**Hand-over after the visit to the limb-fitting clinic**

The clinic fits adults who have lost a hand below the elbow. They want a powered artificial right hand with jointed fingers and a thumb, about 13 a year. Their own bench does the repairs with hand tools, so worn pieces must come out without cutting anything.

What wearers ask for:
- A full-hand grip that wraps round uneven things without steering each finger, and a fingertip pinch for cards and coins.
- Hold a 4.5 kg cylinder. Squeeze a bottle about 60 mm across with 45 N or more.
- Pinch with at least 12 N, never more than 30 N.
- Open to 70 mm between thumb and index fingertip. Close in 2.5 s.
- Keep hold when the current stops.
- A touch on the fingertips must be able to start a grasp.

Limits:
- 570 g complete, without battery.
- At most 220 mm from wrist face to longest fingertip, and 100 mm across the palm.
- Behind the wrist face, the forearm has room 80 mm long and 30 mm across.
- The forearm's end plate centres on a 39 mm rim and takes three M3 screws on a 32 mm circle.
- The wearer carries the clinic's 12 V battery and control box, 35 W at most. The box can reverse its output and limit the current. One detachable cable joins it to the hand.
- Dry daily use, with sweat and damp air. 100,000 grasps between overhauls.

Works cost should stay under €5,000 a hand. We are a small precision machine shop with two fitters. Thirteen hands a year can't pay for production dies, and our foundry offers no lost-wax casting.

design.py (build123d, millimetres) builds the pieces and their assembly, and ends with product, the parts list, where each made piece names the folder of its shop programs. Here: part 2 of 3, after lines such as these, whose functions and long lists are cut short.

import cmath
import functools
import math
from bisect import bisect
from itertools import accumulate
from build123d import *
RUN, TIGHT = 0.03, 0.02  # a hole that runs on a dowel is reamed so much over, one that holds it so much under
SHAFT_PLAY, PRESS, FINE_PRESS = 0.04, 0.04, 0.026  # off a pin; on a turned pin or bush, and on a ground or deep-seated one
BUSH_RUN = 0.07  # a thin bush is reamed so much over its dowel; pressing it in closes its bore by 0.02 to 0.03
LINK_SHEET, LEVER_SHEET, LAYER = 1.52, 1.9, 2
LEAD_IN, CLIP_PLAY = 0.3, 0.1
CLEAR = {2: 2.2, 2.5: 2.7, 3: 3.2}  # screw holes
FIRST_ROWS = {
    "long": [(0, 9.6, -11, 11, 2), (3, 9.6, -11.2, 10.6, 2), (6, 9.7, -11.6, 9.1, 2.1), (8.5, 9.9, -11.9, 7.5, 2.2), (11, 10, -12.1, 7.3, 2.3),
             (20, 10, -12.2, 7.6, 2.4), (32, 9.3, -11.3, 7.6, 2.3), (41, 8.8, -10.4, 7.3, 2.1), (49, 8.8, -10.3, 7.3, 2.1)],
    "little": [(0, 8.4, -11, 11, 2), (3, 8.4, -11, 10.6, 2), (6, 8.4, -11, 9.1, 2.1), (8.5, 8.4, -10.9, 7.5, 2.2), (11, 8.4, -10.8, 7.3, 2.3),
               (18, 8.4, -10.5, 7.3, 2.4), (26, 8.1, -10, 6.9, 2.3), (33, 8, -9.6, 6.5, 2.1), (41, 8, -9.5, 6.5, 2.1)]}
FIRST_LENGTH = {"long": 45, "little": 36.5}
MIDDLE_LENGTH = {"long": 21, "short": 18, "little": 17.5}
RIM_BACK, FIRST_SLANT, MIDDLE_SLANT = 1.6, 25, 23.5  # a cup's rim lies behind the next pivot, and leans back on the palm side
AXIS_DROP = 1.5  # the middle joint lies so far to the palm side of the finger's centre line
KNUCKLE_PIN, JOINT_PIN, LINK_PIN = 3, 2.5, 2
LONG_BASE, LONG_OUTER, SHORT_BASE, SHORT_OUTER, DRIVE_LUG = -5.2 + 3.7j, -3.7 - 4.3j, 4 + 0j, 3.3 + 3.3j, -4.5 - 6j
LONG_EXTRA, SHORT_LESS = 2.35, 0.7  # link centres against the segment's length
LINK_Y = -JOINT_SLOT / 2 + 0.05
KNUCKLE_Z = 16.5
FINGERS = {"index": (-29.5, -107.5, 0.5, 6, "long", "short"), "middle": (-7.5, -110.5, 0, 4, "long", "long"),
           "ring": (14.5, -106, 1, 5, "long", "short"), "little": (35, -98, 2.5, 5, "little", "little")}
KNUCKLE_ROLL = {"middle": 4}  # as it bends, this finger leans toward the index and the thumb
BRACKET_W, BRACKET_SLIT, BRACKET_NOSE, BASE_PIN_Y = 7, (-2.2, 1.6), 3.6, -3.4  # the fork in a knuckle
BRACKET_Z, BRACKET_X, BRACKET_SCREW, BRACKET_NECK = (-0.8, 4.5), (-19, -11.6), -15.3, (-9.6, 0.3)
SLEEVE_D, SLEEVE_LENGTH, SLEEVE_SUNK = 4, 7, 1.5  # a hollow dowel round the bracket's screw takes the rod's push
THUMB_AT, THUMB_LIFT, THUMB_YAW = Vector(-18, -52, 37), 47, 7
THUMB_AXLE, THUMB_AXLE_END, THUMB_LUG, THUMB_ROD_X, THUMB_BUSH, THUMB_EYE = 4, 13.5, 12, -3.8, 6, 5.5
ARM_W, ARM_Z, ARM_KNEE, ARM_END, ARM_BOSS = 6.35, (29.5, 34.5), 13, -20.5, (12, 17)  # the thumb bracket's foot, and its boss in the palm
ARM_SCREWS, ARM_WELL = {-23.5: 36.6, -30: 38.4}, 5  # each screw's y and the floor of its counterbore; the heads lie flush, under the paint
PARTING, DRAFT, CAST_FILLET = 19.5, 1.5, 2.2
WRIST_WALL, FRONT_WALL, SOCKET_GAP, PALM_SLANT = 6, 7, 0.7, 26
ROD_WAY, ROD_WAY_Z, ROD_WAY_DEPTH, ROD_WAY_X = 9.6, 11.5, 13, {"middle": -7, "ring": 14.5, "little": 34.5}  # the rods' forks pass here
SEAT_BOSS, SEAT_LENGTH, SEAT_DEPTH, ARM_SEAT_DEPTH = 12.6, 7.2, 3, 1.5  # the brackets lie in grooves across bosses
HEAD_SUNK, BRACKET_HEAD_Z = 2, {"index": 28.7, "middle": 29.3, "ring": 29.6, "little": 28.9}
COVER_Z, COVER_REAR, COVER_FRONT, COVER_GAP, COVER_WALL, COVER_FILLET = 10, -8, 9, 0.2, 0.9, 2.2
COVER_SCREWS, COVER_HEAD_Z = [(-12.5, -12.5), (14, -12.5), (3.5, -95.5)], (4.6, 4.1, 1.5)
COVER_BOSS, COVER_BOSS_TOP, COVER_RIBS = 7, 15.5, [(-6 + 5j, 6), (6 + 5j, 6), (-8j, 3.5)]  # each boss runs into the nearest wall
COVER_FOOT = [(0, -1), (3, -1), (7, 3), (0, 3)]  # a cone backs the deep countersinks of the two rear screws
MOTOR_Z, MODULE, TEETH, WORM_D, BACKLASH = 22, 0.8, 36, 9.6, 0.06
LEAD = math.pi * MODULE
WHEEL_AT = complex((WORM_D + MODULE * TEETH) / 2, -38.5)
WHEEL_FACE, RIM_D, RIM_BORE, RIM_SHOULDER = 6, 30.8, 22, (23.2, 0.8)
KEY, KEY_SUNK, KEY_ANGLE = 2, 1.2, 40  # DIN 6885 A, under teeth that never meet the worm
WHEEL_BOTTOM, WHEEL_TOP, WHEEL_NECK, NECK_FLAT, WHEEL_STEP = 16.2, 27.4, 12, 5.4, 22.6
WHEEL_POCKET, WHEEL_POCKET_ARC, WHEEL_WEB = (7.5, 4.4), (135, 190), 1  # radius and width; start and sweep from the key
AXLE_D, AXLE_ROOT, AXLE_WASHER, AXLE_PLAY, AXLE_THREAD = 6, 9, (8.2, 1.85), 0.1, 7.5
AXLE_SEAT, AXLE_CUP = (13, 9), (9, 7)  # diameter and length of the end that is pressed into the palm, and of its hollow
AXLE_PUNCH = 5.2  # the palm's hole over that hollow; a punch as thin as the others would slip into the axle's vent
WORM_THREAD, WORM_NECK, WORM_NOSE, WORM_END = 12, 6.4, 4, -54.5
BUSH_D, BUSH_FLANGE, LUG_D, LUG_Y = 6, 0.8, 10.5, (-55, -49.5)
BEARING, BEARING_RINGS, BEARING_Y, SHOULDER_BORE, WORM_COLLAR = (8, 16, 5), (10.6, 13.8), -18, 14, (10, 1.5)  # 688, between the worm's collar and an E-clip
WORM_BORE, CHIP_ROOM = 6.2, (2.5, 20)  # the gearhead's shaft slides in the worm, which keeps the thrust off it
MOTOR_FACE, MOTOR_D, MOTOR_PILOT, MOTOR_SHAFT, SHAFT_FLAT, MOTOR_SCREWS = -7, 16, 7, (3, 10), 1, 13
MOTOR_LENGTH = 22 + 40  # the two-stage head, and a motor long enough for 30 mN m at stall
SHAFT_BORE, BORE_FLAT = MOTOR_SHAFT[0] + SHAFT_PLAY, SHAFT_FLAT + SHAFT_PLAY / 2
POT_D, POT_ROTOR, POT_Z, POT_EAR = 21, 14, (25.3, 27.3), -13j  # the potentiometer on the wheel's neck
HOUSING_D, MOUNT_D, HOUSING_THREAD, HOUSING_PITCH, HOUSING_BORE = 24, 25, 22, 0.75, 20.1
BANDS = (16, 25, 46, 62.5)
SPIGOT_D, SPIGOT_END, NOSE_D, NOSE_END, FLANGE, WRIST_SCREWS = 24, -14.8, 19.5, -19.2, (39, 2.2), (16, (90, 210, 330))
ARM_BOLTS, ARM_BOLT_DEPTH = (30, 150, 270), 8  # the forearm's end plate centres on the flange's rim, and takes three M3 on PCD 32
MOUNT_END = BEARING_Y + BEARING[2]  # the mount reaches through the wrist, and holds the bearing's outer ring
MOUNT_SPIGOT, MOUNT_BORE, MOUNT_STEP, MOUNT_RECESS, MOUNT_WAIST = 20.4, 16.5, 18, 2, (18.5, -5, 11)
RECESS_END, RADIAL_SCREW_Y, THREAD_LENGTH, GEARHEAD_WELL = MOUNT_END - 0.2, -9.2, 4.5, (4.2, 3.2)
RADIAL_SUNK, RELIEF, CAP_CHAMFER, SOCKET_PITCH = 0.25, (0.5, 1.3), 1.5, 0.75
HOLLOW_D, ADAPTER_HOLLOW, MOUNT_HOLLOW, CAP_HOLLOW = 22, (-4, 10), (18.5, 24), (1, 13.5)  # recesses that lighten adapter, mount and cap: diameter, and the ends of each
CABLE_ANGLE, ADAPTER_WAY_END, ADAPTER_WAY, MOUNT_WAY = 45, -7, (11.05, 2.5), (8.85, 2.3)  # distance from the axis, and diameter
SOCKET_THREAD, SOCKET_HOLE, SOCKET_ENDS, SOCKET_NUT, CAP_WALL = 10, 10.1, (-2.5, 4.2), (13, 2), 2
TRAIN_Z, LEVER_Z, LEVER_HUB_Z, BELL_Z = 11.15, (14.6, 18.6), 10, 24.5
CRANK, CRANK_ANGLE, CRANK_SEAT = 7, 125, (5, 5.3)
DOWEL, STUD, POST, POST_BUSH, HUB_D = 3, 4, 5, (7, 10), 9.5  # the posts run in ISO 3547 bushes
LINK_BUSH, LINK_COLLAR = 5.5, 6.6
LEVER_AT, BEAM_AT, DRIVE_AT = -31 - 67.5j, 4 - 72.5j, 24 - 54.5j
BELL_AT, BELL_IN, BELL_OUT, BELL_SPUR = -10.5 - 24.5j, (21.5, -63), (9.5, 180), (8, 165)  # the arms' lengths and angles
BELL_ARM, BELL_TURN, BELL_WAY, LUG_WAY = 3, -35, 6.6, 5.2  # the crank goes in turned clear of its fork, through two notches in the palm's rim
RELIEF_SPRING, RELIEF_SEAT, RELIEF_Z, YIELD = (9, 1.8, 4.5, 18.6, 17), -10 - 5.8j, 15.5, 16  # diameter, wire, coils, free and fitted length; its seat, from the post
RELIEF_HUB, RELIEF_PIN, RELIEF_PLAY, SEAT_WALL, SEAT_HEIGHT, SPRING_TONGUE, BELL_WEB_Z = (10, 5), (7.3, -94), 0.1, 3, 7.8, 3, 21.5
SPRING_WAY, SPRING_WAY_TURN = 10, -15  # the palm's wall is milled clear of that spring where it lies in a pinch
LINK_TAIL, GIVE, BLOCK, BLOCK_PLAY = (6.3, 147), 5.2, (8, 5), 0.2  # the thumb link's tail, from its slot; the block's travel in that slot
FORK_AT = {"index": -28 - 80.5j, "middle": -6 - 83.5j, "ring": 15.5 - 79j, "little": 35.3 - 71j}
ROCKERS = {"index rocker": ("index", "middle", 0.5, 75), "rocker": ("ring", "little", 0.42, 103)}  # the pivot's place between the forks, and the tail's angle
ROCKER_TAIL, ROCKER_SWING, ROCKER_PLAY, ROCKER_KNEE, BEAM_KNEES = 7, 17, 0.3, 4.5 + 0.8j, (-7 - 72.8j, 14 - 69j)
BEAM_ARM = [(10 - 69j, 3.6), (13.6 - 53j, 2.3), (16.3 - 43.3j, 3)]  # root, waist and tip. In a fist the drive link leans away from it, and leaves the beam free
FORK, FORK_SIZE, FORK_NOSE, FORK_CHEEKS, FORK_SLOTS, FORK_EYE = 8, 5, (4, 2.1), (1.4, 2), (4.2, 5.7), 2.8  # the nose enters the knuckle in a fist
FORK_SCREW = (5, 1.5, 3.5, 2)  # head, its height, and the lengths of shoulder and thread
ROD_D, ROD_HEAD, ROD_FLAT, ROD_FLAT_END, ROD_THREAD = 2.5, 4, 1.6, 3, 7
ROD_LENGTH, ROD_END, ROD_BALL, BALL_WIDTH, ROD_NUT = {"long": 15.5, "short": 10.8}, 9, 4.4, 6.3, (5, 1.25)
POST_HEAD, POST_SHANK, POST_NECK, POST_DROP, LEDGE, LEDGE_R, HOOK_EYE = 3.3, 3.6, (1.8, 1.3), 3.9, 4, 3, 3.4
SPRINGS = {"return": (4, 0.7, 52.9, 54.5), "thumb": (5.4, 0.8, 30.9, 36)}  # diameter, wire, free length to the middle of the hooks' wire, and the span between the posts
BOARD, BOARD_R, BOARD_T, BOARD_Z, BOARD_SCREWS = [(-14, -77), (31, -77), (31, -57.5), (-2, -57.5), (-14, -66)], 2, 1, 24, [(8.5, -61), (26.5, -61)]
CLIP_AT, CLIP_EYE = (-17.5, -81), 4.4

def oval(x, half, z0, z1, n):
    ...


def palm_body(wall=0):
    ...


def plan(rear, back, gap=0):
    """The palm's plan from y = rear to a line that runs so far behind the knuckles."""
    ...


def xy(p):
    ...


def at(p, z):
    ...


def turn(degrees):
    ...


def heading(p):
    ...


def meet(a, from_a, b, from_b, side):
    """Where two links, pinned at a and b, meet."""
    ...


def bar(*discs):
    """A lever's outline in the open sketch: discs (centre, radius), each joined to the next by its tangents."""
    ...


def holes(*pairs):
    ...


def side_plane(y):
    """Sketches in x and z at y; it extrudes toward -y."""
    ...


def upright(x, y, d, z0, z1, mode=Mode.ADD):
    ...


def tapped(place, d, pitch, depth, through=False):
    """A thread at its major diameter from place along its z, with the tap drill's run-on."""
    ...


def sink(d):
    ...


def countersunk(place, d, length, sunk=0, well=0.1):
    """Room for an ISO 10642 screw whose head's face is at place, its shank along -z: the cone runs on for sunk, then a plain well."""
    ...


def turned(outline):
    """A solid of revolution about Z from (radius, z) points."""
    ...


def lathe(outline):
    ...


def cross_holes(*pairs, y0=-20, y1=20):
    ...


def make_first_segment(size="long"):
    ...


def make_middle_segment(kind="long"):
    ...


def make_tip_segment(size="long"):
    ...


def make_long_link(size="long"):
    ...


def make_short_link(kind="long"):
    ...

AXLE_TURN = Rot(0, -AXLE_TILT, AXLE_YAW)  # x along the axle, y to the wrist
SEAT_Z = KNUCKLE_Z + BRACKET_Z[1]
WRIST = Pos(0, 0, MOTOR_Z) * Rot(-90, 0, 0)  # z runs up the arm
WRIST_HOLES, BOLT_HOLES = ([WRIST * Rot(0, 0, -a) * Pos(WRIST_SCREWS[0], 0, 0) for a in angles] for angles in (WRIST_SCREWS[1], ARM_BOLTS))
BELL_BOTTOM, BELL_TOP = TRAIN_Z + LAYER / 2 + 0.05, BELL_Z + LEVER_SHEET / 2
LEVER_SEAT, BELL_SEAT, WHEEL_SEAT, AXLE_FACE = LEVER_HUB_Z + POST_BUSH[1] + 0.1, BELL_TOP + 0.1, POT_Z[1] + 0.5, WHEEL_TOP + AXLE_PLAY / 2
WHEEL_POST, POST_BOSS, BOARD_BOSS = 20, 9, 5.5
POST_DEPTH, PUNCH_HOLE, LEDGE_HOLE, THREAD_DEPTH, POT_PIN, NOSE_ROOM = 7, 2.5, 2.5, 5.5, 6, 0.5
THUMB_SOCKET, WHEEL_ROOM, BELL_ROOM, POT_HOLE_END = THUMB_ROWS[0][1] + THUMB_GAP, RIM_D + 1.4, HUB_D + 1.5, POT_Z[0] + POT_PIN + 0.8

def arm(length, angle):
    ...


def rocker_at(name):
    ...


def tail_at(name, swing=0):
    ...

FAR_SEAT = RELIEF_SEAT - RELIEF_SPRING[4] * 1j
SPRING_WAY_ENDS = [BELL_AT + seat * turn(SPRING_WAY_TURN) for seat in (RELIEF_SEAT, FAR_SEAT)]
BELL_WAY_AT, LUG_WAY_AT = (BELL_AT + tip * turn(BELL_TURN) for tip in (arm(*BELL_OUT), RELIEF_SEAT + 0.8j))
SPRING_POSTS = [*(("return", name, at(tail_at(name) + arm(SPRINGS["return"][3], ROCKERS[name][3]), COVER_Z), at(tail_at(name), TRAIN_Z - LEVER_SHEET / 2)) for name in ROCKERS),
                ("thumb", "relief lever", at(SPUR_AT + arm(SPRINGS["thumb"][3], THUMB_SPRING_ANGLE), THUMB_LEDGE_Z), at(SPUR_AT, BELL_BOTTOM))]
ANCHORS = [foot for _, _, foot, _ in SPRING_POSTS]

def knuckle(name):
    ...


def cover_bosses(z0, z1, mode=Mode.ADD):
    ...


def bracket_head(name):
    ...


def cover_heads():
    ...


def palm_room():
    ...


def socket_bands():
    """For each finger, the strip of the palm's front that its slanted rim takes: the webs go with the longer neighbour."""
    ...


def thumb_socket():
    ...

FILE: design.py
def make_palm():
    with BuildPart() as part:
        add(palm_body())
        add(palm_room(), mode=Mode.SUBTRACT)
        # Wrist face, knuckle rims and sockets
        Box(100, 10, 100, align=(Align.CENTER, Align.MIN, Align.CENTER), mode=Mode.SUBTRACT)
        for name, x0, x1 in socket_bands():
            x, y, _, _, size, _ = FINGERS[name]
            lean = 30 * math.tan(math.radians(PALM_SLANT))
            with BuildSketch(Plane.YZ.offset(x0)):
                Polygon((y + RIM_BACK + lean, KNUCKLE_Z + 30), (-140, KNUCKLE_Z + 30), (-140, KNUCKLE_Z - 30), (y + RIM_BACK - lean, KNUCKLE_Z - 30), align=None)
            extrude(amount=x1 - x0, dir=(1, 0, 0), mode=Mode.SUBTRACT)
            half, ball = FIRST_ROWS[size][0][1] + SOCKET_GAP, FIRST_ROWS[size][0][3] + SOCKET_GAP
            reach = [(-ball * math.cos(a), math.sin(a)) for a in map(math.radians, range(12, 91, 13))] + [(2.5, 1.025), (5, 1.06), (7.5, 1.1)]
            add(Pos(x, y, KNUCKLE_Z) * Rot(0, 0, -90) * Rot(KNUCKLE_ROLL.get(name, 0), 0, 0) * Solid.make_loft([oval(u, half * min(f, 1.02), -ball * f, ball * f, 2) for u, f in reach]), mode=Mode.SUBTRACT)
        for name, x in ROD_WAY_X.items():
            with BuildSketch(side_plane(FINGERS[name][1] + ROD_WAY_DEPTH)):
                with Locations((x, ROD_WAY_Z)):
                    Circle(ROD_WAY / 2)
            extrude(amount=ROD_WAY_DEPTH - 4, mode=Mode.SUBTRACT)
        add(thumb_socket(), mode=Mode.SUBTRACT)
        # The back's opening and the cover's screws
        with BuildSketch(Plane.XY.offset(COVER_Z)):
            Polygon(*plan(COVER_REAR, COVER_FRONT), align=None)
        extrude(amount=20, dir=(0, 0, -1), mode=Mode.SUBTRACT)
        for x, y in COVER_SCREWS:
            tapped(Pos(x, y, COVER_Z), 2.5, 0.45, COVER_BOSS_TOP - COVER_Z, through=True)
        # Seats of the brackets
        for name in FINGERS:
            with BuildSketch(Plane(knuckle(name) * Pos(BRACKET_SCREW, 0, BRACKET_Z[1]))):
                Rectangle(SEAT_LENGTH + 1, BRACKET_W + 0.05)
            extrude(amount=-SEAT_DEPTH, mode=Mode.SUBTRACT)
            countersunk(bracket_head(name), 2.5, BRACKET_HEAD_Z[name] - SEAT_Z, HEAD_SUNK)
            with Locations(bracket_head(name)):
                Cylinder(SLEEVE_D / 2, BRACKET_HEAD_Z[name] - SEAT_Z + 1, align=(Align.CENTER, Align.CENTER, Align.MAX), mode=Mode.SUBTRACT)
        with BuildSketch(Plane.XY.offset(ARM_Z[1])):
            with Locations((THUMB_AT.X, ARM_END - 7)):
                SlotOverall(20.6, ARM_W + 0.05, rotation=90)
        extrude(amount=BELL_SEAT - ARM_Z[1], mode=Mode.SUBTRACT)
        for y, z in ARM_SCREWS.items():
            upright(THUMB_AT.X, y, CLEAR[2.5], ARM_Z[1], z, Mode.SUBTRACT)
            upright(THUMB_AT.X, y, ARM_WELL, z, 50, Mode.SUBTRACT)
        # Wheel, posts, board and lead clip
        upright(*xy(WHEEL_AT), WHEEL_ROOM, COVER_Z, MOTOR_Z + WHEEL_FACE / 2 + 1, Mode.SUBTRACT)
        upright(*xy(BELL_AT), BELL_ROOM, COVER_Z, BELL_SEAT, Mode.SUBTRACT)
        upright(*xy(BELL_WAY_AT), BELL_WAY, COVER_Z, PARTING, Mode.SUBTRACT)
        upright(*xy(LUG_WAY_AT), LUG_WAY, COVER_Z, PARTING, Mode.SUBTRACT)
        with BuildSketch(Plane.XY.offset(COVER_Z)):
            bar(*((p, SPRING_WAY / 2) for p in SPRING_WAY_ENDS))
        extrude(amount=PARTING - COVER_Z, mode=Mode.SUBTRACT)
        upright(*xy(WHEEL_AT), AXLE_SEAT[0], WHEEL_SEAT, AXLE_FACE + AXLE_SEAT[1], Mode.SUBTRACT)
        upright(*xy(LEVER_AT), POST, LEVER_SEAT, LEVER_SEAT + POST_DEPTH + 1, Mode.SUBTRACT)
        upright(*xy(LEVER_AT), PUNCH_HOLE, LEVER_SEAT, 50, Mode.SUBTRACT)  # a punch drives the post out through here
        upright(*xy(BELL_AT), POST, BELL_SEAT, BELL_SEAT + POST_DEPTH + 1, Mode.SUBTRACT)
        upright(*xy(BELL_AT), PUNCH_HOLE, BELL_SEAT, 50, Mode.SUBTRACT)  # likewise
        upright(*xy(WHEEL_AT), AXLE_PUNCH, WHEEL_SEAT, 50, Mode.SUBTRACT)  # and the wheel's axle through here
        upright(*xy(WHEEL_AT + POT_EAR), LINK_PIN - TIGHT, WHEEL_SEAT, POT_HOLE_END, Mode.SUBTRACT)
        for x, y, z in ANCHORS:
            upright(x, y, LEDGE_HOLE, z, z + LEDGE, Mode.SUBTRACT)
        for x, y in (*BOARD_SCREWS, CLIP_AT):
            tapped(Pos(x, y, BOARD_Z), 2, 0.4, 20, through=True)
        # The motor unit's seat and the worm's nose bearing, in one line
        cross_holes((complex(0, MOTOR_Z), SPIGOT_D), y0=SPIGOT_END - NOSE_ROOM, y1=0)
        cross_holes((complex(0, MOTOR_Z), NOSE_D + 2 * NOSE_ROOM), y0=NOSE_END - NOSE_ROOM, y1=0)
        cross_holes((complex(0, MOTOR_Z), BUSH_D), y0=LUG_Y[0] - 1, y1=LUG_Y[1] + 1)
        for place in WRIST_HOLES:
            tapped(place * Rot(180, 0, 0), 2.5, 0.45, THREAD_DEPTH)
        for place in BOLT_HOLES:
            tapped(place * Rot(180, 0, 0), 3, 0.5, ARM_BOLT_DEPTH + 1, through=True)
    return part.part


def make_back_cover():
    with BuildPart() as part:
        add(palm_body())
        with BuildPart(mode=Mode.SUBTRACT) as hollow:
            add(palm_body(COVER_WALL))
            cover_bosses(-5, COVER_BOSS_TOP, Mode.SUBTRACT)
            fillet([e for e in hollow.edges(Select.LAST) if e.center().Y < COVER_SCREWS[-1][1] + COVER_BOSS and e.bounding_box().max.Z < COVER_Z], COVER_FILLET)
            add([place * turned(COVER_FOOT) for place in cover_heads()[:2]], mode=Mode.SUBTRACT)
        with BuildSketch(Plane.XY.offset(COVER_Z)):
            Polygon(*plan(COVER_REAR, COVER_FRONT, COVER_GAP), align=None)
        extrude(amount=20, dir=(0, 0, -1), mode=Mode.INTERSECT)
        for place in cover_heads():
            countersunk(place, 2.5, COVER_Z, HEAD_SUNK)
    return part.part


# ---- Worm drive. Pieces on the motor's axis have z = y of the hand.
def worm_groove():
    deep, flank = 1.25 * MODULE, math.tan(math.radians(20))
    half = lambda r: LEAD / 4 + BACKLASH / 4 + (r - WORM_D / 2) * flank
    return [(r, s * half(r)) for r, s in ((WORM_D / 2 - deep, -1), (WORM_D / 2 + MODULE + 0.1, -1), (WORM_D / 2 + MODULE + 0.1, 1), (WORM_D / 2 - deep, 1))]


WORM_Y = (WHEEL_AT.imag - WORM_THREAD / 2, WHEEL_AT.imag + WORM_THREAD / 2)
CLIP_GROOVE = {3: (2.3, 0.6, 6), 4: (3.2, 0.6, 7), 5: (4, 0.7, 9), 8: (6, 0.7, 12)}  # DIN 6799 by shaft: groove, thickness, outside
CLIP_LAND = {3: 0.75, 4: 0.75, 5: 1.25, 8: 1}  # the shaft beyond the groove
WORM_GROOVE = (MOUNT_END, MOUNT_END + CLIP_GROOVE[BEARING[0]][1])
WORM_REAR = WORM_GROOVE[1] + CLIP_LAND[BEARING[0]]
CHIP_ROOM_X = (BORE_FLAT - SHAFT_BORE / 2) / 2  # the largest hole that the broach leaves


def worm_outline():
    tip, neck, nose, seat, groove = WORM_D / 2 + MODULE, WORM_NECK / 2, (WORM_NOSE - SHAFT_PLAY) / 2, BEARING[0] / 2, CLIP_GROOVE[BEARING[0]][0] / 2
    collar, front = WORM_COLLAR[0] / 2, BEARING_Y - WORM_COLLAR[1]
    return [(0, WORM_END), (nose - LEAD_IN, WORM_END), (nose, WORM_END + LEAD_IN), (nose, LUG_Y[1] + BUSH_FLANGE + 0.3), (neck, LUG_Y[1] + BUSH_FLANGE + 0.3), (neck, WORM_Y[0]), (tip, WORM_Y[0] + 1),
            (tip, WORM_Y[1] - 1), (neck, WORM_Y[1]), (neck, front), (collar, front), (collar, BEARING_Y), (seat, BEARING_Y), (seat, WORM_GROOVE[0]), (groove, WORM_GROOVE[0]), (groove, WORM_GROOVE[1]),
            (seat, WORM_GROOVE[1]), (seat, WORM_REAR - 0.2), (seat - 0.2, WORM_REAR), (0, WORM_REAR)]


def make_worm():
    """The broached flat in its rear end takes the gearhead's torque."""
    with BuildPart() as part:
        lathe(worm_outline())
        section = Face(Wire.make_polygon([(r, 0, z) for r, z in worm_groove()]))
        one_turn = Solid.sweep(section, Wire([Edge.make_helix(LEAD, LEAD, WORM_D / 2)]), is_frenet=True)
        for k in range(-5, 4):
            add(Pos(0, 0, WHEEL_AT.imag + (k + 0.5) * LEAD) * Rot(0, 0, 180) * one_turn, mode=Mode.SUBTRACT)
        with BuildSketch(Plane.XY.offset(WORM_REAR)):
            Circle(SHAFT_BORE / 2)
            with Locations((BORE_FLAT, 0)):
                Rectangle(4, 4, align=(Align.MIN, Align.CENTER), mode=Mode.SUBTRACT)
        extrude(amount=-WORM_BORE, mode=Mode.SUBTRACT)
        upright(CHIP_ROOM_X, 0, CHIP_ROOM[0], WORM_REAR - CHIP_ROOM[1], WORM_REAR - WORM_BORE, Mode.SUBTRACT)
    return part.part


def tooth_gap(z):
    """The gap that the worm's thread rolls out of the rim at this level, about +x."""
    worm, wheel, flank, rise = WORM_D / 2, MODULE * TEETH / 2, math.tan(math.radians(20)), LEAD / (2 * math.pi)
    near, deep = worm - 1.5 * MODULE, math.sqrt((worm + 1.2 * MODULE) ** 2 - z * z)

    def rolled(u, side):
        r = math.hypot(u, z)
        along = side * ((LEAD + BACKLASH) / 4 - (r - worm) * flank) + rise * math.atan2(z, u)
        contact = (u - worm) / (side * flank * u / r + rise * z / r ** 2)
        return at(complex(worm + wheel - u, contact) * cmath.rect(1, (along - contact) / wheel), z)

    left, right = ([rolled(near + (deep - near) * k / 4, side) for k in range(5)] for side in (-1, 1))
    roots = [at(arm(worm + wheel - deep, heading(complex(p.X, p.Y))), z) for p in (left[-1], right[-1])]
    return Wire([Edge.make_spline(left), *Wire.make_polygon([left[-1], *roots, right[-1]], close=False).edges(), Edge.make_spline(right[::-1]), Edge.make_line(right[0], left[0])])


def make_wheel_rim():
    """A throated worm wheel's rim, bored and keyed. z = 0 is the middle of the teeth."""
    with BuildPart() as part:
        with BuildSketch(Plane.XZ):
            with Locations(((RIM_BORE + RIM_D) / 4, 0)):
                Rectangle((RIM_D - RIM_BORE) / 2, WHEEL_FACE)
            holes((WHEEL_AT.real + 0j, WORM_D - 2 * MODULE))
        revolve(axis=Axis.Z)
        gap = Solid.make_loft([tooth_gap(k * (WHEEL_FACE / 4 + 0.05)) for k in range(-2, 3)])
        add([Rot(0, 0, (k + 0.5) * 360 / TEETH) * gap for k in range(TEETH)], mode=Mode.SUBTRACT)
        Box(RIM_BORE / 2 + KEY - KEY_SUNK + 0.1, KEY + 0.02, WHEEL_FACE, align=(Align.MIN, Align.CENTER, Align.CENTER), mode=Mode.SUBTRACT)
    return part.part


def wheel_outline():
    low, high, step, half = WHEEL_BOTTOM - MOTOR_Z, WHEEL_TOP - MOTOR_Z, WHEEL_STEP - MOTOR_Z, WHEEL_FACE / 2
    seat, neck, shoulder, under = (RIM_BORE + PRESS) / 2, (WHEEL_NECK - SHAFT_PLAY) / 2, RIM_SHOULDER[0] / 2, -half - RIM_SHOULDER[1]
    return [(AXLE_D / 2, low), (seat - 0.6, low), (seat - 0.6, under), (shoulder, under), (shoulder, -half), (seat, -half), (seat, half - LEAD_IN), (seat - LEAD_IN, half), (neck, half),
            (neck, high - LEAD_IN), (neck - LEAD_IN, high), (AXLE_ROOT / 2, high), (AXLE_ROOT / 2, step), (AXLE_D / 2, step)]


CRANK_HOLE = arm(CRANK, CRANK_ANGLE - KEY_ANGLE)


def make_wheel():
    """The hub that carries rim and crank pin. z = 0 is the middle of the teeth; the key lies on +x."""
    low, half, (radius, width) = WHEEL_BOTTOM - MOTOR_Z, WHEEL_FACE / 2, WHEEL_POCKET
    with BuildPart() as part:
        lathe(wheel_outline())
        with BuildSketch(Plane.YZ.offset(RIM_BORE / 2 - KEY_SUNK)):
            with Locations((0, 2)):
                SlotOverall(WHEEL_FACE + 4, KEY, rotation=90)
        extrude(amount=5, mode=Mode.SUBTRACT)
        with Locations((NECK_FLAT, 0, half)):
            Box(5, 10, 5, align=(Align.MIN, Align.CENTER, Align.MIN), mode=Mode.SUBTRACT)
        with BuildSketch(Plane.XY.offset(low)):
            with BuildLine(mode=Mode.PRIVATE) as centre_line:
                CenterArc((0, 0), radius, *WHEEL_POCKET_ARC)
            SlotArc(centre_line.edge(), width)
        extrude(amount=half - WHEEL_WEB - low, dir=(0, 0, 1), mode=Mode.SUBTRACT)
        upright(*xy(CRANK_HOLE), CRANK_SEAT[0], low, low + CRANK_SEAT[1] + 0.6, Mode.SUBTRACT)
        upright(*xy(arm(CRANK + 0.4, CRANK_ANGLE - KEY_ANGLE)), PUNCH_HOLE, low, half + 1, Mode.SUBTRACT)  # for driving the pin out; set outward, so that the punch clears the neck
    return part.part


def make_rim_key():
    with BuildPart() as part:
        with BuildSketch(Plane.YZ):
            SlotOverall(WHEEL_FACE, KEY, rotation=90)
        extrude(amount=KEY)
    return part.part


AXLE_END, AXLE_STEP = WHEEL_BOTTOM - AXLE_PLAY / 2 - AXLE_FACE, WHEEL_STEP + 0.3 - AXLE_FACE
WASHER_Z = AXLE_FACE + AXLE_END - AXLE_WASHER[1]


def make_wheel_axle():
    """Above z = 0 it is pressed to the floor of the palm's bore, and takes the crank's moment there; its hole lets the air out.
    The screw only clamps the washer to its end, which leaves the wheel free."""
    r, root, seat, top, step = (AXLE_D - SHAFT_PLAY) / 2, (AXLE_ROOT - SHAFT_PLAY) / 2, (AXLE_SEAT[0] + PRESS) / 2, AXLE_SEAT[1], AXLE_STEP
    cup, floor, vent, tap = AXLE_CUP[0] / 2, top - AXLE_CUP[1], 1.25, 1.5
    with BuildPart() as part:
        lathe([(tap, AXLE_END), (r - LEAD_IN, AXLE_END), (r, AXLE_END + LEAD_IN), (r, step), (root - LEAD_IN, step), (root, step + LEAD_IN), (root, 0), (seat, 0),
               (seat, top - 0.5), (seat - 0.5, top), (cup, top), (cup, floor), (vent, floor), (vent, AXLE_END + AXLE_THREAD), (tap, AXLE_END + AXLE_THREAD)])
    return part.part


def make_axle_washer():
    d, thick = AXLE_WASHER
    with BuildPart() as part:
        lathe([(sink(3) / 2, 0), (d / 2, 0), (d / 2, thick), (CLEAR[3] / 2, thick), (CLEAR[3] / 2, (sink(3) - CLEAR[3]) / 2)])
    return part.part


def make_worm_bush():
    r, bore, length = (BUSH_D + PRESS) / 2, (WORM_NOSE + RUN) / 2, LUG_Y[1] - LUG_Y[0]
    with BuildPart() as part:
        lathe([(bore, 0), (r - LEAD_IN, 0), (r, LEAD_IN), (r, length), (r + 0.8, length), (r + 0.8, length + BUSH_FLANGE), (bore + LEAD_IN, length + BUSH_FLANGE),
               (bore, length + BUSH_FLANGE - LEAD_IN)])
    return part.part


ADAPTER_WAY_AT, MOUNT_WAY_AT = arm(ADAPTER_WAY[0], -CABLE_ANGLE), arm(MOUNT_WAY[0], -CABLE_ANGLE)
RADIAL_SCREWS = [Rot(0, 0, a) * Pos(SPIGOT_D / 2 - RADIAL_SUNK, 0, RADIAL_SCREW_Y) * Rot(0, 90, 0) for a in (0, 180)]
GEARHEAD_SCREWS = [Pos(0, s * MOTOR_SCREWS / 2, MOUNT_END + GEARHEAD_WELL[1]) * Rot(180, 0, 0) for s in (-1, 1)]


def make_wrist_adapter():
    spigot, flange, collar, seat, recess = (SPIGOT_D - SHAFT_PLAY) / 2, (FLANGE[0] - SHAFT_PLAY) / 2, HOUSING_D / 2, BEARING[1] / 2, MOUNT_SPIGOT / 2
    nose, bore = NOSE_D / 2, SHOULDER_BORE / 2
    with BuildPart() as part:
        lathe([(bore, NOSE_END), (nose - 0.5, NOSE_END), (nose, NOSE_END + 0.5), (nose, SPIGOT_END), (spigot - 0.5, SPIGOT_END), (spigot, SPIGOT_END + 0.5), (spigot, 0),
               (flange, 0), (flange, FLANGE[1] - LEAD_IN), (flange - LEAD_IN, FLANGE[1]), (collar, FLANGE[1]), (collar, BANDS[0]), (recess + LEAD_IN, BANDS[0]), (recess, BANDS[0] - LEAD_IN),
               (recess, RECESS_END), (seat + LEAD_IN, RECESS_END), (seat, RECESS_END - LEAD_IN), (seat, BEARING_Y), (bore, BEARING_Y)])
        upright(0, 0, HOLLOW_D, *ADAPTER_HOLLOW, Mode.SUBTRACT)
        for place in WRIST_HOLES:
            countersunk(WRIST.inverse() * place * Pos(0, 0, FLANGE[1]), 2.5, FLANGE[1])
        for place in BOLT_HOLES:
            x, y, _ = (WRIST.inverse() * place).position
            upright(x, y, CLEAR[3], 0, FLANGE[1], Mode.SUBTRACT)
        for place in RADIAL_SCREWS:
            countersunk(place, 2, 2.5, RADIAL_SUNK)
        with BuildSketch(Plane.XY.offset(SPIGOT_END)):
            bar((ADAPTER_WAY_AT, ADAPTER_WAY[1] / 2), (arm(SPIGOT_D, -CABLE_ANGLE), ADAPTER_WAY[1] / 2))
        extrude(amount=ADAPTER_WAY_END - SPIGOT_END, mode=Mode.SUBTRACT)
    return part.part


MOUNT_SLOT = Plane(Rot(0, 0, -CABLE_ANGLE) * Pos(MOUNT_WAY[0] - MOUNT_WAY[1] / 2, 0, 0) * Rot(0, 90, 0))  # the floor of the lead's slot; x runs toward the hand


def make_motor_mount():
    spigot, band, thread, end = (MOUNT_SPIGOT - SHAFT_PLAY) / 2, MOUNT_D / 2, HOUSING_THREAD / 2, BANDS[1] + THREAD_LENGTH
    (waist, waist_from, waist_to), floor, slot = MOUNT_WAIST, MOUNT_END + MOUNT_RECESS, MOUNT_WAY[1] / 2 + 0.1
    with BuildPart() as part:
        lathe([(MOTOR_PILOT / 2, floor), (SHOULDER_BORE / 2, floor), (SHOULDER_BORE / 2, MOUNT_END), (spigot - LEAD_IN, MOUNT_END), (spigot, MOUNT_END + LEAD_IN),
               (spigot, waist_from), (waist / 2, waist_from), (waist / 2, waist_to), (spigot, waist_to), (spigot, BANDS[0]), (band - LEAD_IN, BANDS[0]), (band, BANDS[0] + LEAD_IN),
               (band, BANDS[1] - LEAD_IN), (band - LEAD_IN, BANDS[1]), (thread - RELIEF[0], BANDS[1]), (thread - RELIEF[0], BANDS[1] + RELIEF[1]), (thread, BANDS[1] + RELIEF[1]), (thread, end - 0.4), (thread - 0.4, end),
               (HOUSING_BORE / 2, end), (HOUSING_BORE / 2, MOUNT_STEP), (MOUNT_BORE / 2, MOUNT_STEP), (MOUNT_BORE / 2, MOTOR_FACE), (MOTOR_PILOT / 2, MOTOR_FACE)])
        upright(0, 0, HOLLOW_D, *MOUNT_HOLLOW, Mode.SUBTRACT)
        for x, y, z in (place.position for place in GEARHEAD_SCREWS):
            upright(x, y, GEARHEAD_WELL[0], MOUNT_END, z, Mode.SUBTRACT)
            upright(x, y, CLEAR[2], z, MOTOR_FACE, Mode.SUBTRACT)
        for place in RADIAL_SCREWS:
            tapped(place * Rot(180, 0, 0), 2, 0.4, SPIGOT_D / 2 - 2, through=True)
        with BuildSketch(MOUNT_SLOT):
            bar((complex(slot + 0.1 - BANDS[0], 0), slot), (complex(-NOSE_END, 0), slot))
        extrude(amount=5, mode=Mode.SUBTRACT)
        upright(*xy(MOUNT_WAY_AT), MOUNT_WAY[1], waist_to, MOUNT_STEP, Mode.SUBTRACT)
    return part.part


def make_motor_sleeve():
    length, bore = BANDS[2] - BANDS[1], (HOUSING_THREAD - HOUSING_PITCH) / 2
    with BuildPart() as part:
        lathe([(HOUSING_THREAD / 2, 0), (HOUSING_D / 2, 0), (HOUSING_D / 2, length), (HOUSING_THREAD / 2, length), (HOUSING_THREAD / 2, length - THREAD_LENGTH - 1),
               (bore, length - THREAD_LENGTH - 1), (bore, THREAD_LENGTH + 1), (HOUSING_THREAD / 2, THREAD_LENGTH + 1)])
    return part.part


def make_end_cap():
    """z = 0 is its shoulder."""
    length, r, thread, bore = BANDS[3] - BANDS[2], HOUSING_D / 2, HOUSING_THREAD / 2, HOUSING_BORE / 2
    with BuildPart() as part:
        lathe([(bore, -THREAD_LENGTH), (thread - 0.4, -THREAD_LENGTH), (thread, 0.4 - THREAD_LENGTH), (thread, -RELIEF[1]), (thread - RELIEF[0], -RELIEF[1]), (thread - RELIEF[0], 0), (r, 0), (r, length - CAP_CHAMFER), (r - CAP_CHAMFER, length),
               (SOCKET_HOLE / 2, length), (SOCKET_HOLE / 2, length - CAP_WALL), (bore, length - CAP_WALL)])
        upright(0, 0, HOLLOW_D, *CAP_HOLLOW, Mode.SUBTRACT)
    return part.part


# ---- Levers. Each lies about its own pivot, in plan as drawn, or along +x if it is a link; z = 0 is its underside.
CRANK_AT, BLOCK_AT = WHEEL_AT + arm(CRANK, CRANK_ANGLE), BELL_AT + arm(*BELL_IN)
SLOT_ANGLE = heading(BLOCK_AT - CRANK_AT)
TAIL_AT = CRANK_AT + arm(LINK_TAIL[0], SLOT_ANGLE + LINK_TAIL[1])
TWIN_Z = (TRAIN_Z - LAYER / 2 - LINK_SHEET, TRAIN_Z + LAYER / 2)  # the undersides of a pair of plates


def plate(origin, thickness, bars, bores, slots=()):
    with BuildPart() as part:
        with BuildSketch():
            for discs in bars:
                bar(*((centre - origin, radius) for centre, radius in discs))
            holes(*((centre - origin, d) for centre, d in bores))
        extrude(amount=thickness)
        for slot in slots:
            with BuildSketch():
                bar(*((centre - origin, radius) for centre, radius in slot))
            extrude(amount=thickness, mode=Mode.SUBTRACT)
    return part.part


def make_cross_lever():
    """Its long hub takes the moment of the studs, which hang below it."""
    beam, drive = BEAM_AT - LEVER_AT, DRIVE_AT - LEVER_AT
    with BuildPart() as part:
        upright(0, 0, HUB_D, 0, POST_BUSH[1])
        with BuildSketch(Plane.XY.offset(LEVER_Z[0] - LEVER_HUB_Z)):
            bar((0j, HUB_D / 2 - 1), (beam, 5.2), (drive, 4))
            holes((beam, STUD), (drive, STUD - TIGHT))
        extrude(amount=LEVER_Z[1] - LEVER_Z[0])
        upright(0, 0, POST_BUSH[0] - TIGHT, 0, POST_BUSH[1], Mode.SUBTRACT)
    return part.part


def make_balance_beam():
    """One of two plates. The rockers' stop pins run in its slots, and its arm bears on the drive link in a pinch."""
    ends = {name: [tail_at(name, side * ROCKER_SWING) for side in (-1, 1)] for name in ROCKERS}
    slot, (left, right) = DOWEL / 2 + ROCKER_PLAY, ROCKERS
    bars = [[(ends[left][0], slot + 1.6), (BEAM_KNEES[0], 3.2), (BEAM_AT, 4.8), (BEAM_KNEES[1], 3.2), (ends[right][1], slot + 1.6)], BEAM_ARM,
            *([(rocker_at(name), 3.1), *((p, slot + 1.6) for p in ends[name]), (rocker_at(name), 3.1)] for name in ROCKERS)]
    return plate(BEAM_AT, LINK_SHEET, bars, [(BEAM_AT, LINK_BUSH), *((rocker_at(name), DOWEL - TIGHT) for name in ROCKERS)], [[(p, slot) for p in ends[name]] for name in ROCKERS])


def make_rocker(name):
    left, right = (FORK_AT[finger] for finger in ROCKERS[name][:2])
    pivot, tail = (rocker_at(name), 3.5), tail_at(name)
    bars = [[(left, FORK_EYE), (left + ROCKER_KNEE, 2.3), pivot, (right - ROCKER_KNEE.conjugate(), 2.5), (right, FORK_EYE)], [pivot, (tail, 3)]]
    return plate(pivot[0], LEVER_SHEET, bars, [*((p, DOWEL + RUN) for p in (left, pivot[0], right)), (tail, DOWEL - TIGHT)])


def make_index_rocker():
    return make_rocker("index rocker")


def make_pair_rocker():
    return make_rocker("rocker")


def make_drive_link():
    """One of two plates."""
    centres = abs(DRIVE_AT - TAIL_AT) + 0j
    return plate(0j, LINK_SHEET, [[(0j, 2.9), (centres / 4, 1.8), (centres * 0.7, 1.8), (centres, 4.2)]], [(0j, DOWEL - TIGHT), (centres, LINK_BUSH)])


def make_thumb_link():
    """It floats on the crank pin: what the fingers push back on its tail swings its slot, and so closes the thumb."""
    tail, centres, spare, slot = arm(*LINK_TAIL), abs(BLOCK_AT - CRANK_AT), (BLOCK[0] - BLOCK[1] - BLOCK_PLAY) / 2, (BLOCK[1] + BLOCK_PLAY) / 2
    ends = [centres - spare + 0j, centres + GIVE + spare + 0j]
    bars = [[(tail, 3), (0j, 4.2), (centres / 2 + 0j, 2.8), *((p, slot + 2) for p in ends)]]
    return plate(0j, LEVER_SHEET, bars, [(0j, STUD), (tail, DOWEL + RUN)], [[(p, slot) for p in ends]])


def make_slide_block():
    with BuildPart() as part:
        with BuildSketch():
            SlotOverall(*BLOCK)
            holes((0j, DOWEL))
        extrude(amount=LEVER_SHEET)
    return part.part

def make_link_bush():
    """Pressed into a pair of plates, which its collar keeps apart; z = 0 is the collar's middle."""
    bore, seat, collar, half = (STUD + BUSH_RUN) / 2, (LINK_BUSH + PRESS) / 2, LINK_COLLAR / 2, LAYER / 2
    low, high = TWIN_Z[0] - TRAIN_Z, LEVER_Z[0] - 0.05 - TRAIN_Z
    with BuildPart() as part:
        lathe([(bore, low), (seat - 0.2, low), (seat, low + 0.2), (seat, -half), (collar, -half), (collar, half), (seat, half), (seat, high - 0.2), (seat - 0.2, high), (bore, high)])
    return part.part


BELL_FOOT = BELL_BOTTOM + RELIEF_HUB[1] + 0.1  # the underside of the bell crank's hub


def spring_seat(face, back, reach, low, high, zero):
    """A wall for the relief spring, with a tongue that enters its end. It stands behind face, and reaches so far to the outside and inside."""
    middle = face + back * SEAT_WALL / 2
    with BuildSketch(Plane.XY.offset(low - zero)) as wall:
        bar((middle - reach[0], SEAT_WALL / 2), (middle + reach[1], SEAT_WALL / 2))
    extrude(wall.sketch, high - low)
    with BuildSketch(Plane.XY.offset(RELIEF_Z - zero)) as tongue:
        bar((face + back, SPRING_TONGUE / 2), (face - 0.3 * back, SPRING_TONGUE / 2))
    extrude(tongue.sketch, SPRING_TONGUE / 2, both=True)


def make_bell_crank():
    """The relief spring rocks on the rounded end of its lug."""
    high, pin, lug = BELL_TOP - BELL_FOOT, arm(*RELIEF_PIN), RELIEF_SEAT + SEAT_WALL / 2 * 1j
    with BuildPart() as part:
        upright(0, 0, HUB_D, 0, high)
        with BuildSketch():
            bar((lug + 2, SEAT_WALL / 2), (lug.imag * 1j, SEAT_WALL / 2))
            bar((lug + 3, SEAT_WALL / 2), (0j, HUB_D / 2 - 0.8), (pin, 2.7))
            holes((pin, DOWEL - TIGHT))
        extrude(amount=BELL_WEB_Z - BELL_FOOT)
        spring_seat(RELIEF_SEAT, 1j, (0.5, 2.7), RELIEF_Z - SEAT_HEIGHT / 2, BELL_WEB_Z, BELL_FOOT)
        with BuildSketch(Plane.XY.offset(high)):
            bar((1j, 3.3), (arm(*BELL_OUT), FORK_EYE))
            holes((arm(*BELL_OUT), DOWEL + RUN))
        extrude(amount=-LEVER_SHEET)
        upright(0, 0, POST_BUSH[0], 0, high, Mode.SUBTRACT)
    return part.part


def make_relief_lever():
    """One arm carries the slide block's stud, the other the spring's far seat. The bell crank's pin runs in its slot, whose ends are the stops."""
    (hub, high), (radius, angle), slot = RELIEF_HUB, RELIEF_PIN, DOWEL / 2 + RELIEF_PLAY
    spare, elbow = math.degrees(RELIEF_PLAY / radius), FAR_SEAT + 7.2 - 2.2j
    ends = [arm(radius, angle + spare), arm(radius, angle + YIELD - spare)]
    with BuildPart() as part:
        with BuildSketch() as arms:
            bar((arm(*BELL_IN), 3), (0j, 3.4), (ends[0] + 0.6, 3.2), (elbow, 2.2), (FAR_SEAT - 2 - SEAT_WALL / 2 * 1j, SEAT_WALL / 2))
            fillet(arms.vertices().sort_by_distance(xy(arm(2 * radius, angle + YIELD)))[0], 2)
        extrude(amount=BELL_ARM)
        with BuildSketch():
            bar((0j, 3.4), (arm(*BELL_SPUR), 2.6))
        extrude(amount=LEDGE)
        with BuildSketch():
            Circle(hub / 2)
            bar((0j, 3.4), *((p, slot + 1.4) for p in ends), (0j, 3.4))
        extrude(amount=high)
        spring_seat(FAR_SEAT, -1j, (2.6, 2), BELL_BOTTOM, RELIEF_Z + SEAT_HEIGHT / 2, BELL_BOTTOM)
        with BuildSketch():
            bar(*((p, slot) for p in ends))
        extrude(amount=high, mode=Mode.SUBTRACT)
        for p, d in ((0j, POST_BUSH[0]), (arm(*BELL_IN), DOWEL), (arm(*BELL_SPUR), LEDGE_HOLE)):
            upright(*xy(p), d, 0, high, Mode.SUBTRACT)
    return part.part


def make_bell_bush():
    """Pressed into the bell crank; the relief lever turns on its lower end."""
    bore, seat, journal, step, high = (POST + RUN) / 2, (POST_BUSH[0] + PRESS) / 2, (POST_BUSH[0] - SHAFT_PLAY) / 2, BELL_FOOT - BELL_BOTTOM, BELL_TOP - BELL_BOTTOM
    with BuildPart() as part:
        lathe([(bore, 0), (journal - LEAD_IN, 0), (journal, LEAD_IN), (journal, step), (seat, step + LEAD_IN), (seat, high), (bore, high)])
    return part.part


def make_relief_spring():
    d, wire, _, _, fitted = RELIEF_SPRING
    return make_ring(d, d - 2 * wire, fitted)


def clip_end(d, journal, shaft):
    """A journal's end, with the groove for the E-clip of this shaft size."""
    free, (groove, clip, _) = (d - SHAFT_PLAY) / 2, CLIP_GROOVE[shaft]
    end = journal + clip + CLIP_PLAY + CLIP_LAND[shaft]
    return [(free, journal), (groove / 2, journal), (groove / 2, journal + clip + CLIP_PLAY), (free, journal + clip + CLIP_PLAY), (free, end - 0.2), (free - 0.2, end), (0, end)]


def clip_pin(d, pressed, journal):
    """Pressed in below z = 0, a journal above."""
    tight, free = (d + FINE_PRESS) / 2, (d - SHAFT_PLAY) / 2
    with BuildPart() as part:
        lathe([(0, -pressed), (tight - LEAD_IN, -pressed), (tight, LEAD_IN - pressed), (tight, -0.2), (free, 0), *clip_end(d, journal, d)])
    return part.part


STUD_JOURNAL, SLIDE_JOURNAL = LEVER_Z[0] - TWIN_Z[0] + 0.05, LAYER + 0.1
CRANK_SHOULDER, CRANK_JOURNAL = (WHEEL_BOTTOM - TRAIN_Z + side * LAYER / 2 for side in (-1, 1))
LEVER_JOURNAL, BELL_JOURNAL = LEVER_SEAT - LEVER_HUB_Z + 0.05, BELL_SEAT - BELL_BOTTOM + 0.05


def make_lever_stud():
    return clip_pin(STUD, LEVER_Z[1] - LEVER_Z[0], STUD_JOURNAL)


def make_slide_stud():
    return clip_pin(DOWEL, BELL_ARM, SLIDE_JOURNAL)


def make_crank_pin():
    """Pressed in below z = 0. Its shoulder keeps the thumb link in the plane of the train."""
    tight, pressed, free = (CRANK_SEAT[0] + FINE_PRESS) / 2, CRANK_SEAT[1], (STUD - SHAFT_PLAY) / 2
    with BuildPart() as part:
        lathe([(0, -pressed), (tight - LEAD_IN, -pressed), (tight, LEAD_IN - pressed), (tight, CRANK_SHOULDER), (free, CRANK_SHOULDER), *clip_end(STUD, CRANK_JOURNAL, DOWEL)])
    return part.part


def make_lever_post():
    return clip_pin(POST, POST_DEPTH, LEVER_JOURNAL)


def make_bell_post():
    return clip_pin(POST, POST_DEPTH, BELL_JOURNAL)


def hook_end(r):
    """A post's end, with the neck for a spring's hook."""
    neck, half = POST_NECK[0] / 2, POST_NECK[1] / 2
    return [(r, POST_DROP - half), (neck, POST_DROP - half), (neck, POST_DROP + half), (r, POST_DROP + half), (r, POST_DROP + 1.2), (0, POST_DROP + 1.2)]


def make_spring_post():
    r = (LEDGE_HOLE + TIGHT) / 2
    with BuildPart() as part:
        lathe([(0, -POST_SHANK), (r - 0.2, -POST_SHANK), (r, 0.2 - POST_SHANK), (r, 0), (POST_HEAD / 2, 0), *hook_end(POST_HEAD / 2)])
    return part.part


def make_stop_pin():
    """Pressed through a rocker's tail, whose underside is z = 0. It bears on both plates of the beam, and carries the return spring below them."""
    r, top = DOWEL / 2, -(LEVER_SHEET + LAYER) / 2 - LINK_SHEET - LEAD_IN
    with BuildPart() as part:
        lathe([(0, top), (r - LEAD_IN, top), (r, top + LEAD_IN), *hook_end(r)])
    return part.part


def hook_reach(kind):
    """From a post's axis to the middle of the wire that lies round its neck."""
    return (POST_NECK[0] + SPRINGS[kind][1]) / 2


def coil_spring(kind):
    """Its length takes in the hooks, whose eyes go over its posts."""
    (d, wire, _, span), reach = SPRINGS[kind], hook_reach(kind)
    with BuildPart() as part:
        add(make_ring(d, d - 2 * wire, span + 2 * reach))
        cross_holes(*((complex(0, reach + z), HOOK_EYE) for z in (0, span)))
    return part.part


def make_return_spring():
    """The crank opens the hand; these pull on the rockers' tails, and so keep rockers and beam centred."""
    return coil_spring("return")


def make_thumb_spring():
    """It holds the thumb open until the fingers meet something."""
    return coil_spring("thumb")


FORK_Z = (-LAYER / 2 - FORK_CHEEKS[0], LAYER / 2 + FORK_CHEEKS[1])


def make_rod_fork():
    """Two forks at right angles: the lever's about Z at the origin, with a shoulder screw, and the rod's about Y."""
    low, high = FORK_Z
    with BuildPart() as part:
        with BuildSketch(Plane.XY.offset(low)):
            bar((0j, FORK_SIZE / 2), (FORK_SLOTS[0] + 0j, FORK_SIZE / 2))
            Rectangle(FORK + 2.2, FORK_NOSE[0], align=(Align.MIN, Align.CENTER))
        extrude(amount=high - low)
        with Locations((FORK_SLOTS[1], 0, FORK_NOSE[1])):
            Box(10, 10, 10, align=(Align.MIN, Align.CENTER, Align.MIN), mode=Mode.SUBTRACT)
        with Locations((FORK_SLOTS[0], 0, 0)):
            Box(10, 10, LAYER, align=(Align.MAX, Align.CENTER, Align.CENTER), mode=Mode.SUBTRACT)
        with Locations((FORK_SLOTS[1], 0, 0)):
            Box(10, ROD_FLAT + 0.1, 10, align=(Align.MIN, Align.CENTER, Align.CENTER), mode=Mode.SUBTRACT)
        upright(0, 0, DOWEL, low, 0, Mode.SUBTRACT)
        tapped(Pos(), 2, 0.4, high, through=True)
        cross_holes((FORK + 0j, LINK_PIN - TIGHT))
    return part.part


def push_rod_outline(kind):
    r, length, shank = ROD_HEAD / 2, ROD_LENGTH[kind], ROD_D / 2
    return [(0, -r), (r - 0.5, -r), (r, 0.5 - r), (r, r), (shank, ROD_FLAT_END), (shank, length - LEAD_IN), (shank - LEAD_IN, length), (0, length)]


def make_push_rod(kind="long"):
    """Along Z from its eye. The M2.5 on its end runs out on the plain shank."""
    with BuildPart() as part:
        lathe(push_rod_outline(kind))
        with Locations((0, 0, ROD_FLAT_END)), GridLocations(0, ROD_FLAT + 4, 1, 2):
            Box(8, 4, 8, align=(Align.CENTER, Align.CENTER, Align.MAX), mode=Mode.SUBTRACT)
        cross_holes((0j, LINK_PIN + RUN))
    return part.part


def make_junction_board():
    """Its parts face the back of the hand; the origin is the first screw."""
    ox, oy = BOARD_SCREWS[0]
    with BuildPart() as part:
        with BuildSketch() as outline:
            Polygon(*((x - ox, oy - y) for x, y in BOARD[::-1]), align=None)
            fillet(outline.vertices(), BOARD_R)
            holes(*((complex(x - ox, oy - y), CLEAR[2]) for x, y in BOARD_SCREWS))
        extrude(amount=BOARD_T)
    return part.part


def make_lead_clip():
    """A foot for the screw and an open eye, which the lead is pushed into."""
    with BuildPart() as part:
        with BuildSketch():
            Circle(BOARD_BOSS / 2)
            with Locations((0, CLIP_EYE / 2)):
                Rectangle(3, CLIP_EYE)
            Circle(1.2, mode=Mode.SUBTRACT)
        extrude(amount=BOARD_T)
        with BuildSketch(Plane.YZ):
            with Locations((CLIP_EYE, 2)):
                Circle(2)
                Circle(1, mode=Mode.SUBTRACT)
                Rectangle(0.6, 3, align=(Align.CENTER, Align.MIN), mode=Mode.SUBTRACT)
        extrude(amount=1.5, both=True)
    return part.part


# ---- Bought parts
@functools.cache
def make_dowel(d, length):
    """ISO 2338"""
    r, c = d / 2, d / 10
    with BuildPart() as part:
        lathe([(0, 0), (r - c, 0), (r, c), (r, length - c), (r - c, length), (0, length)])
    return part.part


def key_socket(z, across, depth):
    with BuildSketch(Plane.XY.offset(z)) as key:
        RegularPolygon(across / 2, 6, major_radius=False)
    extrude(key.sketch, -depth, mode=Mode.SUBTRACT)


@functools.cache
def make_screw(d, length, sunk=False):
    """ISO 4762, or ISO 10642 if sunk"""
    r, tip = d / 2, [(0, -length), (0.38 * d, -length), (d / 2, 0.12 * d - length)]
    head = 1.12 * d if sunk else {2: 1.9, 2.5: 2.25}[d]
    with BuildPart() as part:
        lathe([*tip, (r, r - head), (head, 0), (0, 0)] if sunk else [*tip, (r, 0), (head, 0), (head, 0.9 * d), (head - 0.1 * d, d), (0, d)])
        key_socket(0 if sunk else d, {2: 1.3, 2.5: 1.5, 3: 2}[d] if sunk else d - 0.5, 0.44 * d if sunk else 0.55 * d)
    return part.part


def make_fork_screw():
    """A shoulder screw; z = 0 is the underside of its head."""
    head, high, shoulder, thread = FORK_SCREW
    r, end = (DOWEL - RUN) / 2, -shoulder - thread
    with BuildPart() as part:
        lathe([(0, end), (0.8, end), (1, end + 0.2), (1, -shoulder), (r, -shoulder), (r, 0), (head / 2, 0), (head / 2, high - 0.2), (head / 2 - 0.2, high), (0, high)])
        key_socket(high, 2, 1.1)
    return part.part


def make_thin_nut(d, across, thick):
    """ISO 4035"""
    with BuildPart() as part:
        with BuildSketch():
            RegularPolygon(across / 2, 6, major_radius=False)
            Circle(d / 2, mode=Mode.SUBTRACT)
        extrude(amount=thick)
    return part.part


def make_pot_case():
    """Its ear is pushed onto a pin. Its sizes go by make"""
    return plate(0j, POT_Z[1] - POT_Z[0], [[(0j, POT_D / 2), (POT_EAR, 2.3)]], [(0j, POT_ROTOR + 0.1), (POT_EAR, LINK_PIN - TIGHT)])


def make_pot_rotor():
    with BuildPart() as part:
        with BuildSketch():
            Circle(WHEEL_NECK / 2)
            with Locations((NECK_FLAT + 0.03, 0)):
                Rectangle(5, 10, align=(Align.MIN, Align.CENTER), mode=Mode.SUBTRACT)
        bore = extrude(amount=5, both=True, mode=Mode.PRIVATE)
        upright(0, 0, POT_ROTOR, 0, WHEEL_TOP - MOTOR_Z - WHEEL_FACE / 2 - 0.05)
        add(bore, mode=Mode.SUBTRACT)
    return part.part


@functools.cache
def make_e_clip(shaft):
    groove, thick, outside = CLIP_GROOVE[shaft]
    with BuildPart() as part:
        with BuildSketch():
            Circle(outside / 2)
            Circle(groove / 2, mode=Mode.SUBTRACT)
            Rectangle(outside, 0.84 * groove, align=(Align.MIN, Align.CENTER), mode=Mode.SUBTRACT)
        extrude(amount=thick)
    return part.part


def make_ring(outside, bore, length):
    with BuildPart() as part:
        upright(0, 0, outside, 0, length)
        if bore:
            upright(0, 0, bore, 0, length, Mode.SUBTRACT)
    return part.part


def make_outer_ring():
    """A ball bearing's outer ring, with its balls and its sunk shields."""
    (_, outside, width), inner, land = BEARING, BEARING_RINGS[0] / 2 + 0.25, BEARING_RINGS[1] / 2
    with BuildPart() as part:
        lathe([(inner, LEAD_IN), (land, LEAD_IN), (land, 0), (outside / 2, 0), (outside / 2, width), (land, width), (land, width - LEAD_IN), (inner, width - LEAD_IN)])
    return part.part


def make_rod_end():
    """The eye's axis is Y; the tapped shank points along -Z. A model maker's steel ball link, whose sizes go by make"""
    with BuildPart() as part:
        with BuildSketch(side_plane(1.3)):
            bar((0j, 3.2), (-4.5j, 1.4))
        extrude(amount=2.6)
        upright(0, 0, 4.2, -ROD_END, -3.6)
        Sphere(ROD_BALL / 2 + 0.02, mode=Mode.SUBTRACT)
        upright(0, 0, ROD_D, -ROD_END, -3.4, Mode.SUBTRACT)
    return part.part


def make_rod_ball():
    with BuildPart() as part:
        Sphere(ROD_BALL / 2)
        Cylinder(1.35, BALL_WIDTH)
        Cylinder(LINK_PIN / 2, 7, mode=Mode.SUBTRACT)
    return part.part


def make_gearmotor():
    """Face at z = 0, body toward +z."""
    with BuildPart() as part:
        lathe([(MOTOR_SHAFT[0] / 2 + 0.02, -1), (MOTOR_PILOT / 2 - 0.01, -1), (MOTOR_PILOT / 2 - 0.01, 0), (MOTOR_D / 2, 0),
               (MOTOR_D / 2, MOTOR_LENGTH), (0, MOTOR_LENGTH), (0, 5), (MOTOR_SHAFT[0] / 2 + 0.02, 5)])
        for s in (-1, 1):
            upright(0, s * MOTOR_SCREWS / 2, 2, 0, 4, Mode.SUBTRACT)
            with Locations((s * 6.5, 0, MOTOR_LENGTH + 1)):
                Box(0.4, 1.8, 2)
    return part.part


def make_motor_shaft():
    d, length = MOTOR_SHAFT
    with BuildPart() as part:
        upright(0, 0, d - 0.01, -length, 4.98)
        with Locations((SHAFT_FLAT, 0, -length)):
            Box(2, 4, 7, align=(Align.MIN, Align.CENTER, Align.MIN), mode=Mode.SUBTRACT)
    return part.part


def make_supply_socket():
    """Its flange bears inside the cap at z = 0, so the cap turns round it and the leads don't twist. Its sizes go by make"""
    (rear, nose), r = SOCKET_ENDS, SOCKET_THREAD / 2
    with BuildPart() as part:
        lathe([(0, rear), (3.5, rear), (3.5, -1.2), (6.2, -1.2), (6.2, 0), (r, 0), (r, nose), (3.5, nose), (3.5, 0.5), (0, 0.5)])
        with Locations((0, 3.5, nose)):
            Box(1, 1.2, 4, mode=Mode.SUBTRACT)
        with PolarLocations(2.1, 6):
            Cylinder(0.35, 3, mode=Mode.SUBTRACT)
        Cylinder(0.35, 3, mode=Mode.SUBTRACT)
    return part.part


def make_socket_nut():
    d, thick = SOCKET_NUT
    with BuildPart() as part:
        lathe([(SOCKET_THREAD / 2, 0), (d / 2, 0), (d / 2, thick - LEAD_IN), (d / 2 - LEAD_IN, thick), (SOCKET_THREAD / 2, thick)])
        with PolarLocations(d / 2, 2):
            Box(1.4, 1.6, 3 * thick, mode=Mode.SUBTRACT)
    return part.part


# ---- The pose
def pitch(p, angle=0):
    """A place in a finger's plane, bent toward the palm by angle."""
    return Pos(p.real, 0, p.imag) * Rot(0, -angle, 0)


def pin_place(frame, p, start):
    """For a pin whose z runs across the finger from y = start."""
    return frame * Pos(p.real, start, p.imag) * Rot(-90, 0, 0)


@functools.cache
def finger(name):
    """The places of a finger's segments and links, as its linkage sets them."""
    *_, bend, size, kind = FINGERS[name]
    second = FIRST_LENGTH[size] * turn(bend)
    outer = meet(second, abs(LONG_OUTER), LONG_BASE, FIRST_LENGTH[size] + LONG_EXTRA, 1)
    middle = heading((outer - second) / LONG_OUTER)
    third, base = second + complex(MIDDLE_LENGTH[kind], -AXIS_DROP) * turn(middle), second + SHORT_BASE * turn(bend)
    lug = meet(third, abs(SHORT_OUTER), base, MIDDLE_LENGTH[kind] - SHORT_LESS, -1)
    places = dict(first=pitch(0j, bend), middle=pitch(second, middle), tip=pitch(third, heading((lug - third) / SHORT_OUTER)),
                  long=pitch(LONG_BASE, heading(outer - LONG_BASE)), short=pitch(base, heading(lug - base)))
    return {part: knuckle(name) * place for part, place in places.items()}


def point(place, x=0, y=0, z=0):
    return (place * Pos(x, y, z)).position


def axis_of(place, x=0, y=0, z=0):
    return point(place, x, y, z) - place.position


@functools.cache
def rod(name):
    """The places of a push rod's fork, rod, rod end and ball."""
    if name == "thumb":
        ball, pin = Pos(THUMB_AT) * AXLE_TURN * Pos(THUMB_ROD_X, 0, -THUMB_LUG) * Rot(0, 90, 0), at(BELL_AT + arm(*BELL_OUT), BELL_Z)
    else:
        ball, pin = pin_place(finger(name)["first"], DRIVE_LUG, 0), at(FORK_AT[name], TRAIN_Z)
    lug = ball.position
    fork = Pos(pin) * Rot(0, 0, heading(complex(lug.X - pin.X, lug.Y - pin.Y)))
    eye = point(fork, FORK)
    along = (lug - eye).normalized()
    lying = lambda origin: Plane(origin, x_dir=axis_of(fork, y=1).cross(along), z_dir=along).location
    return dict(fork=fork, rod=lying(eye), end=lying(lug), ball=ball)


def flat(p, z=TRAIN_Z - LEVER_SHEET / 2, angle=0):
    return Pos(at(p, z)) * Rot(0, 0, angle)


def hanging(p, z, angle=0):
    """For a piece whose z points to the back of the hand."""
    return Pos(at(p, z)) * Rot(0, 0, angle) * Rot(180, 0, 0)


def spring_ends(k):
    return [foot - Vector(0, 0, POST_DROP) for foot in SPRING_POSTS[k][2:]]


def coil(k):
    """A spring's place, with its hooks lying flat in the posts' necks."""
    fixed, moving = spring_ends(k)
    along = (moving - fixed).normalized()
    return Plane(fixed - along * hook_reach(SPRING_POSTS[k][0]), x_dir=along.cross(Vector(0, 0, 1)), z_dir=along).location


def centred(frame, p, length):
    return pin_place(frame, p, -length / 2)


def link_place(place):
    return place * Pos(0, LINK_Y + LINK_SHEET, 0) * Rot(90, 0, 0)


def size_of(name):
    return FINGERS[name][4]


def kind_of(name):
    return FINGERS[name][5]


if __name__ == "__main__":
    LONG, DIGITS, SHORTER = ["index", "middle", "ring"], [*FINGERS, "thumb"], ["index", "ring"]
    first, little_first = make_first_segment(), make_first_segment("little")
    middles = {kind: make_middle_segment(kind) for kind in MIDDLE_LENGTH}
    tip, little_tip = make_tip_segment(), make_tip_segment("little")
    long_links, short_links = {size: make_long_link(size) for size in FIRST_LENGTH}, {kind: make_short_link(kind) for kind in MIDDLE_LENGTH}
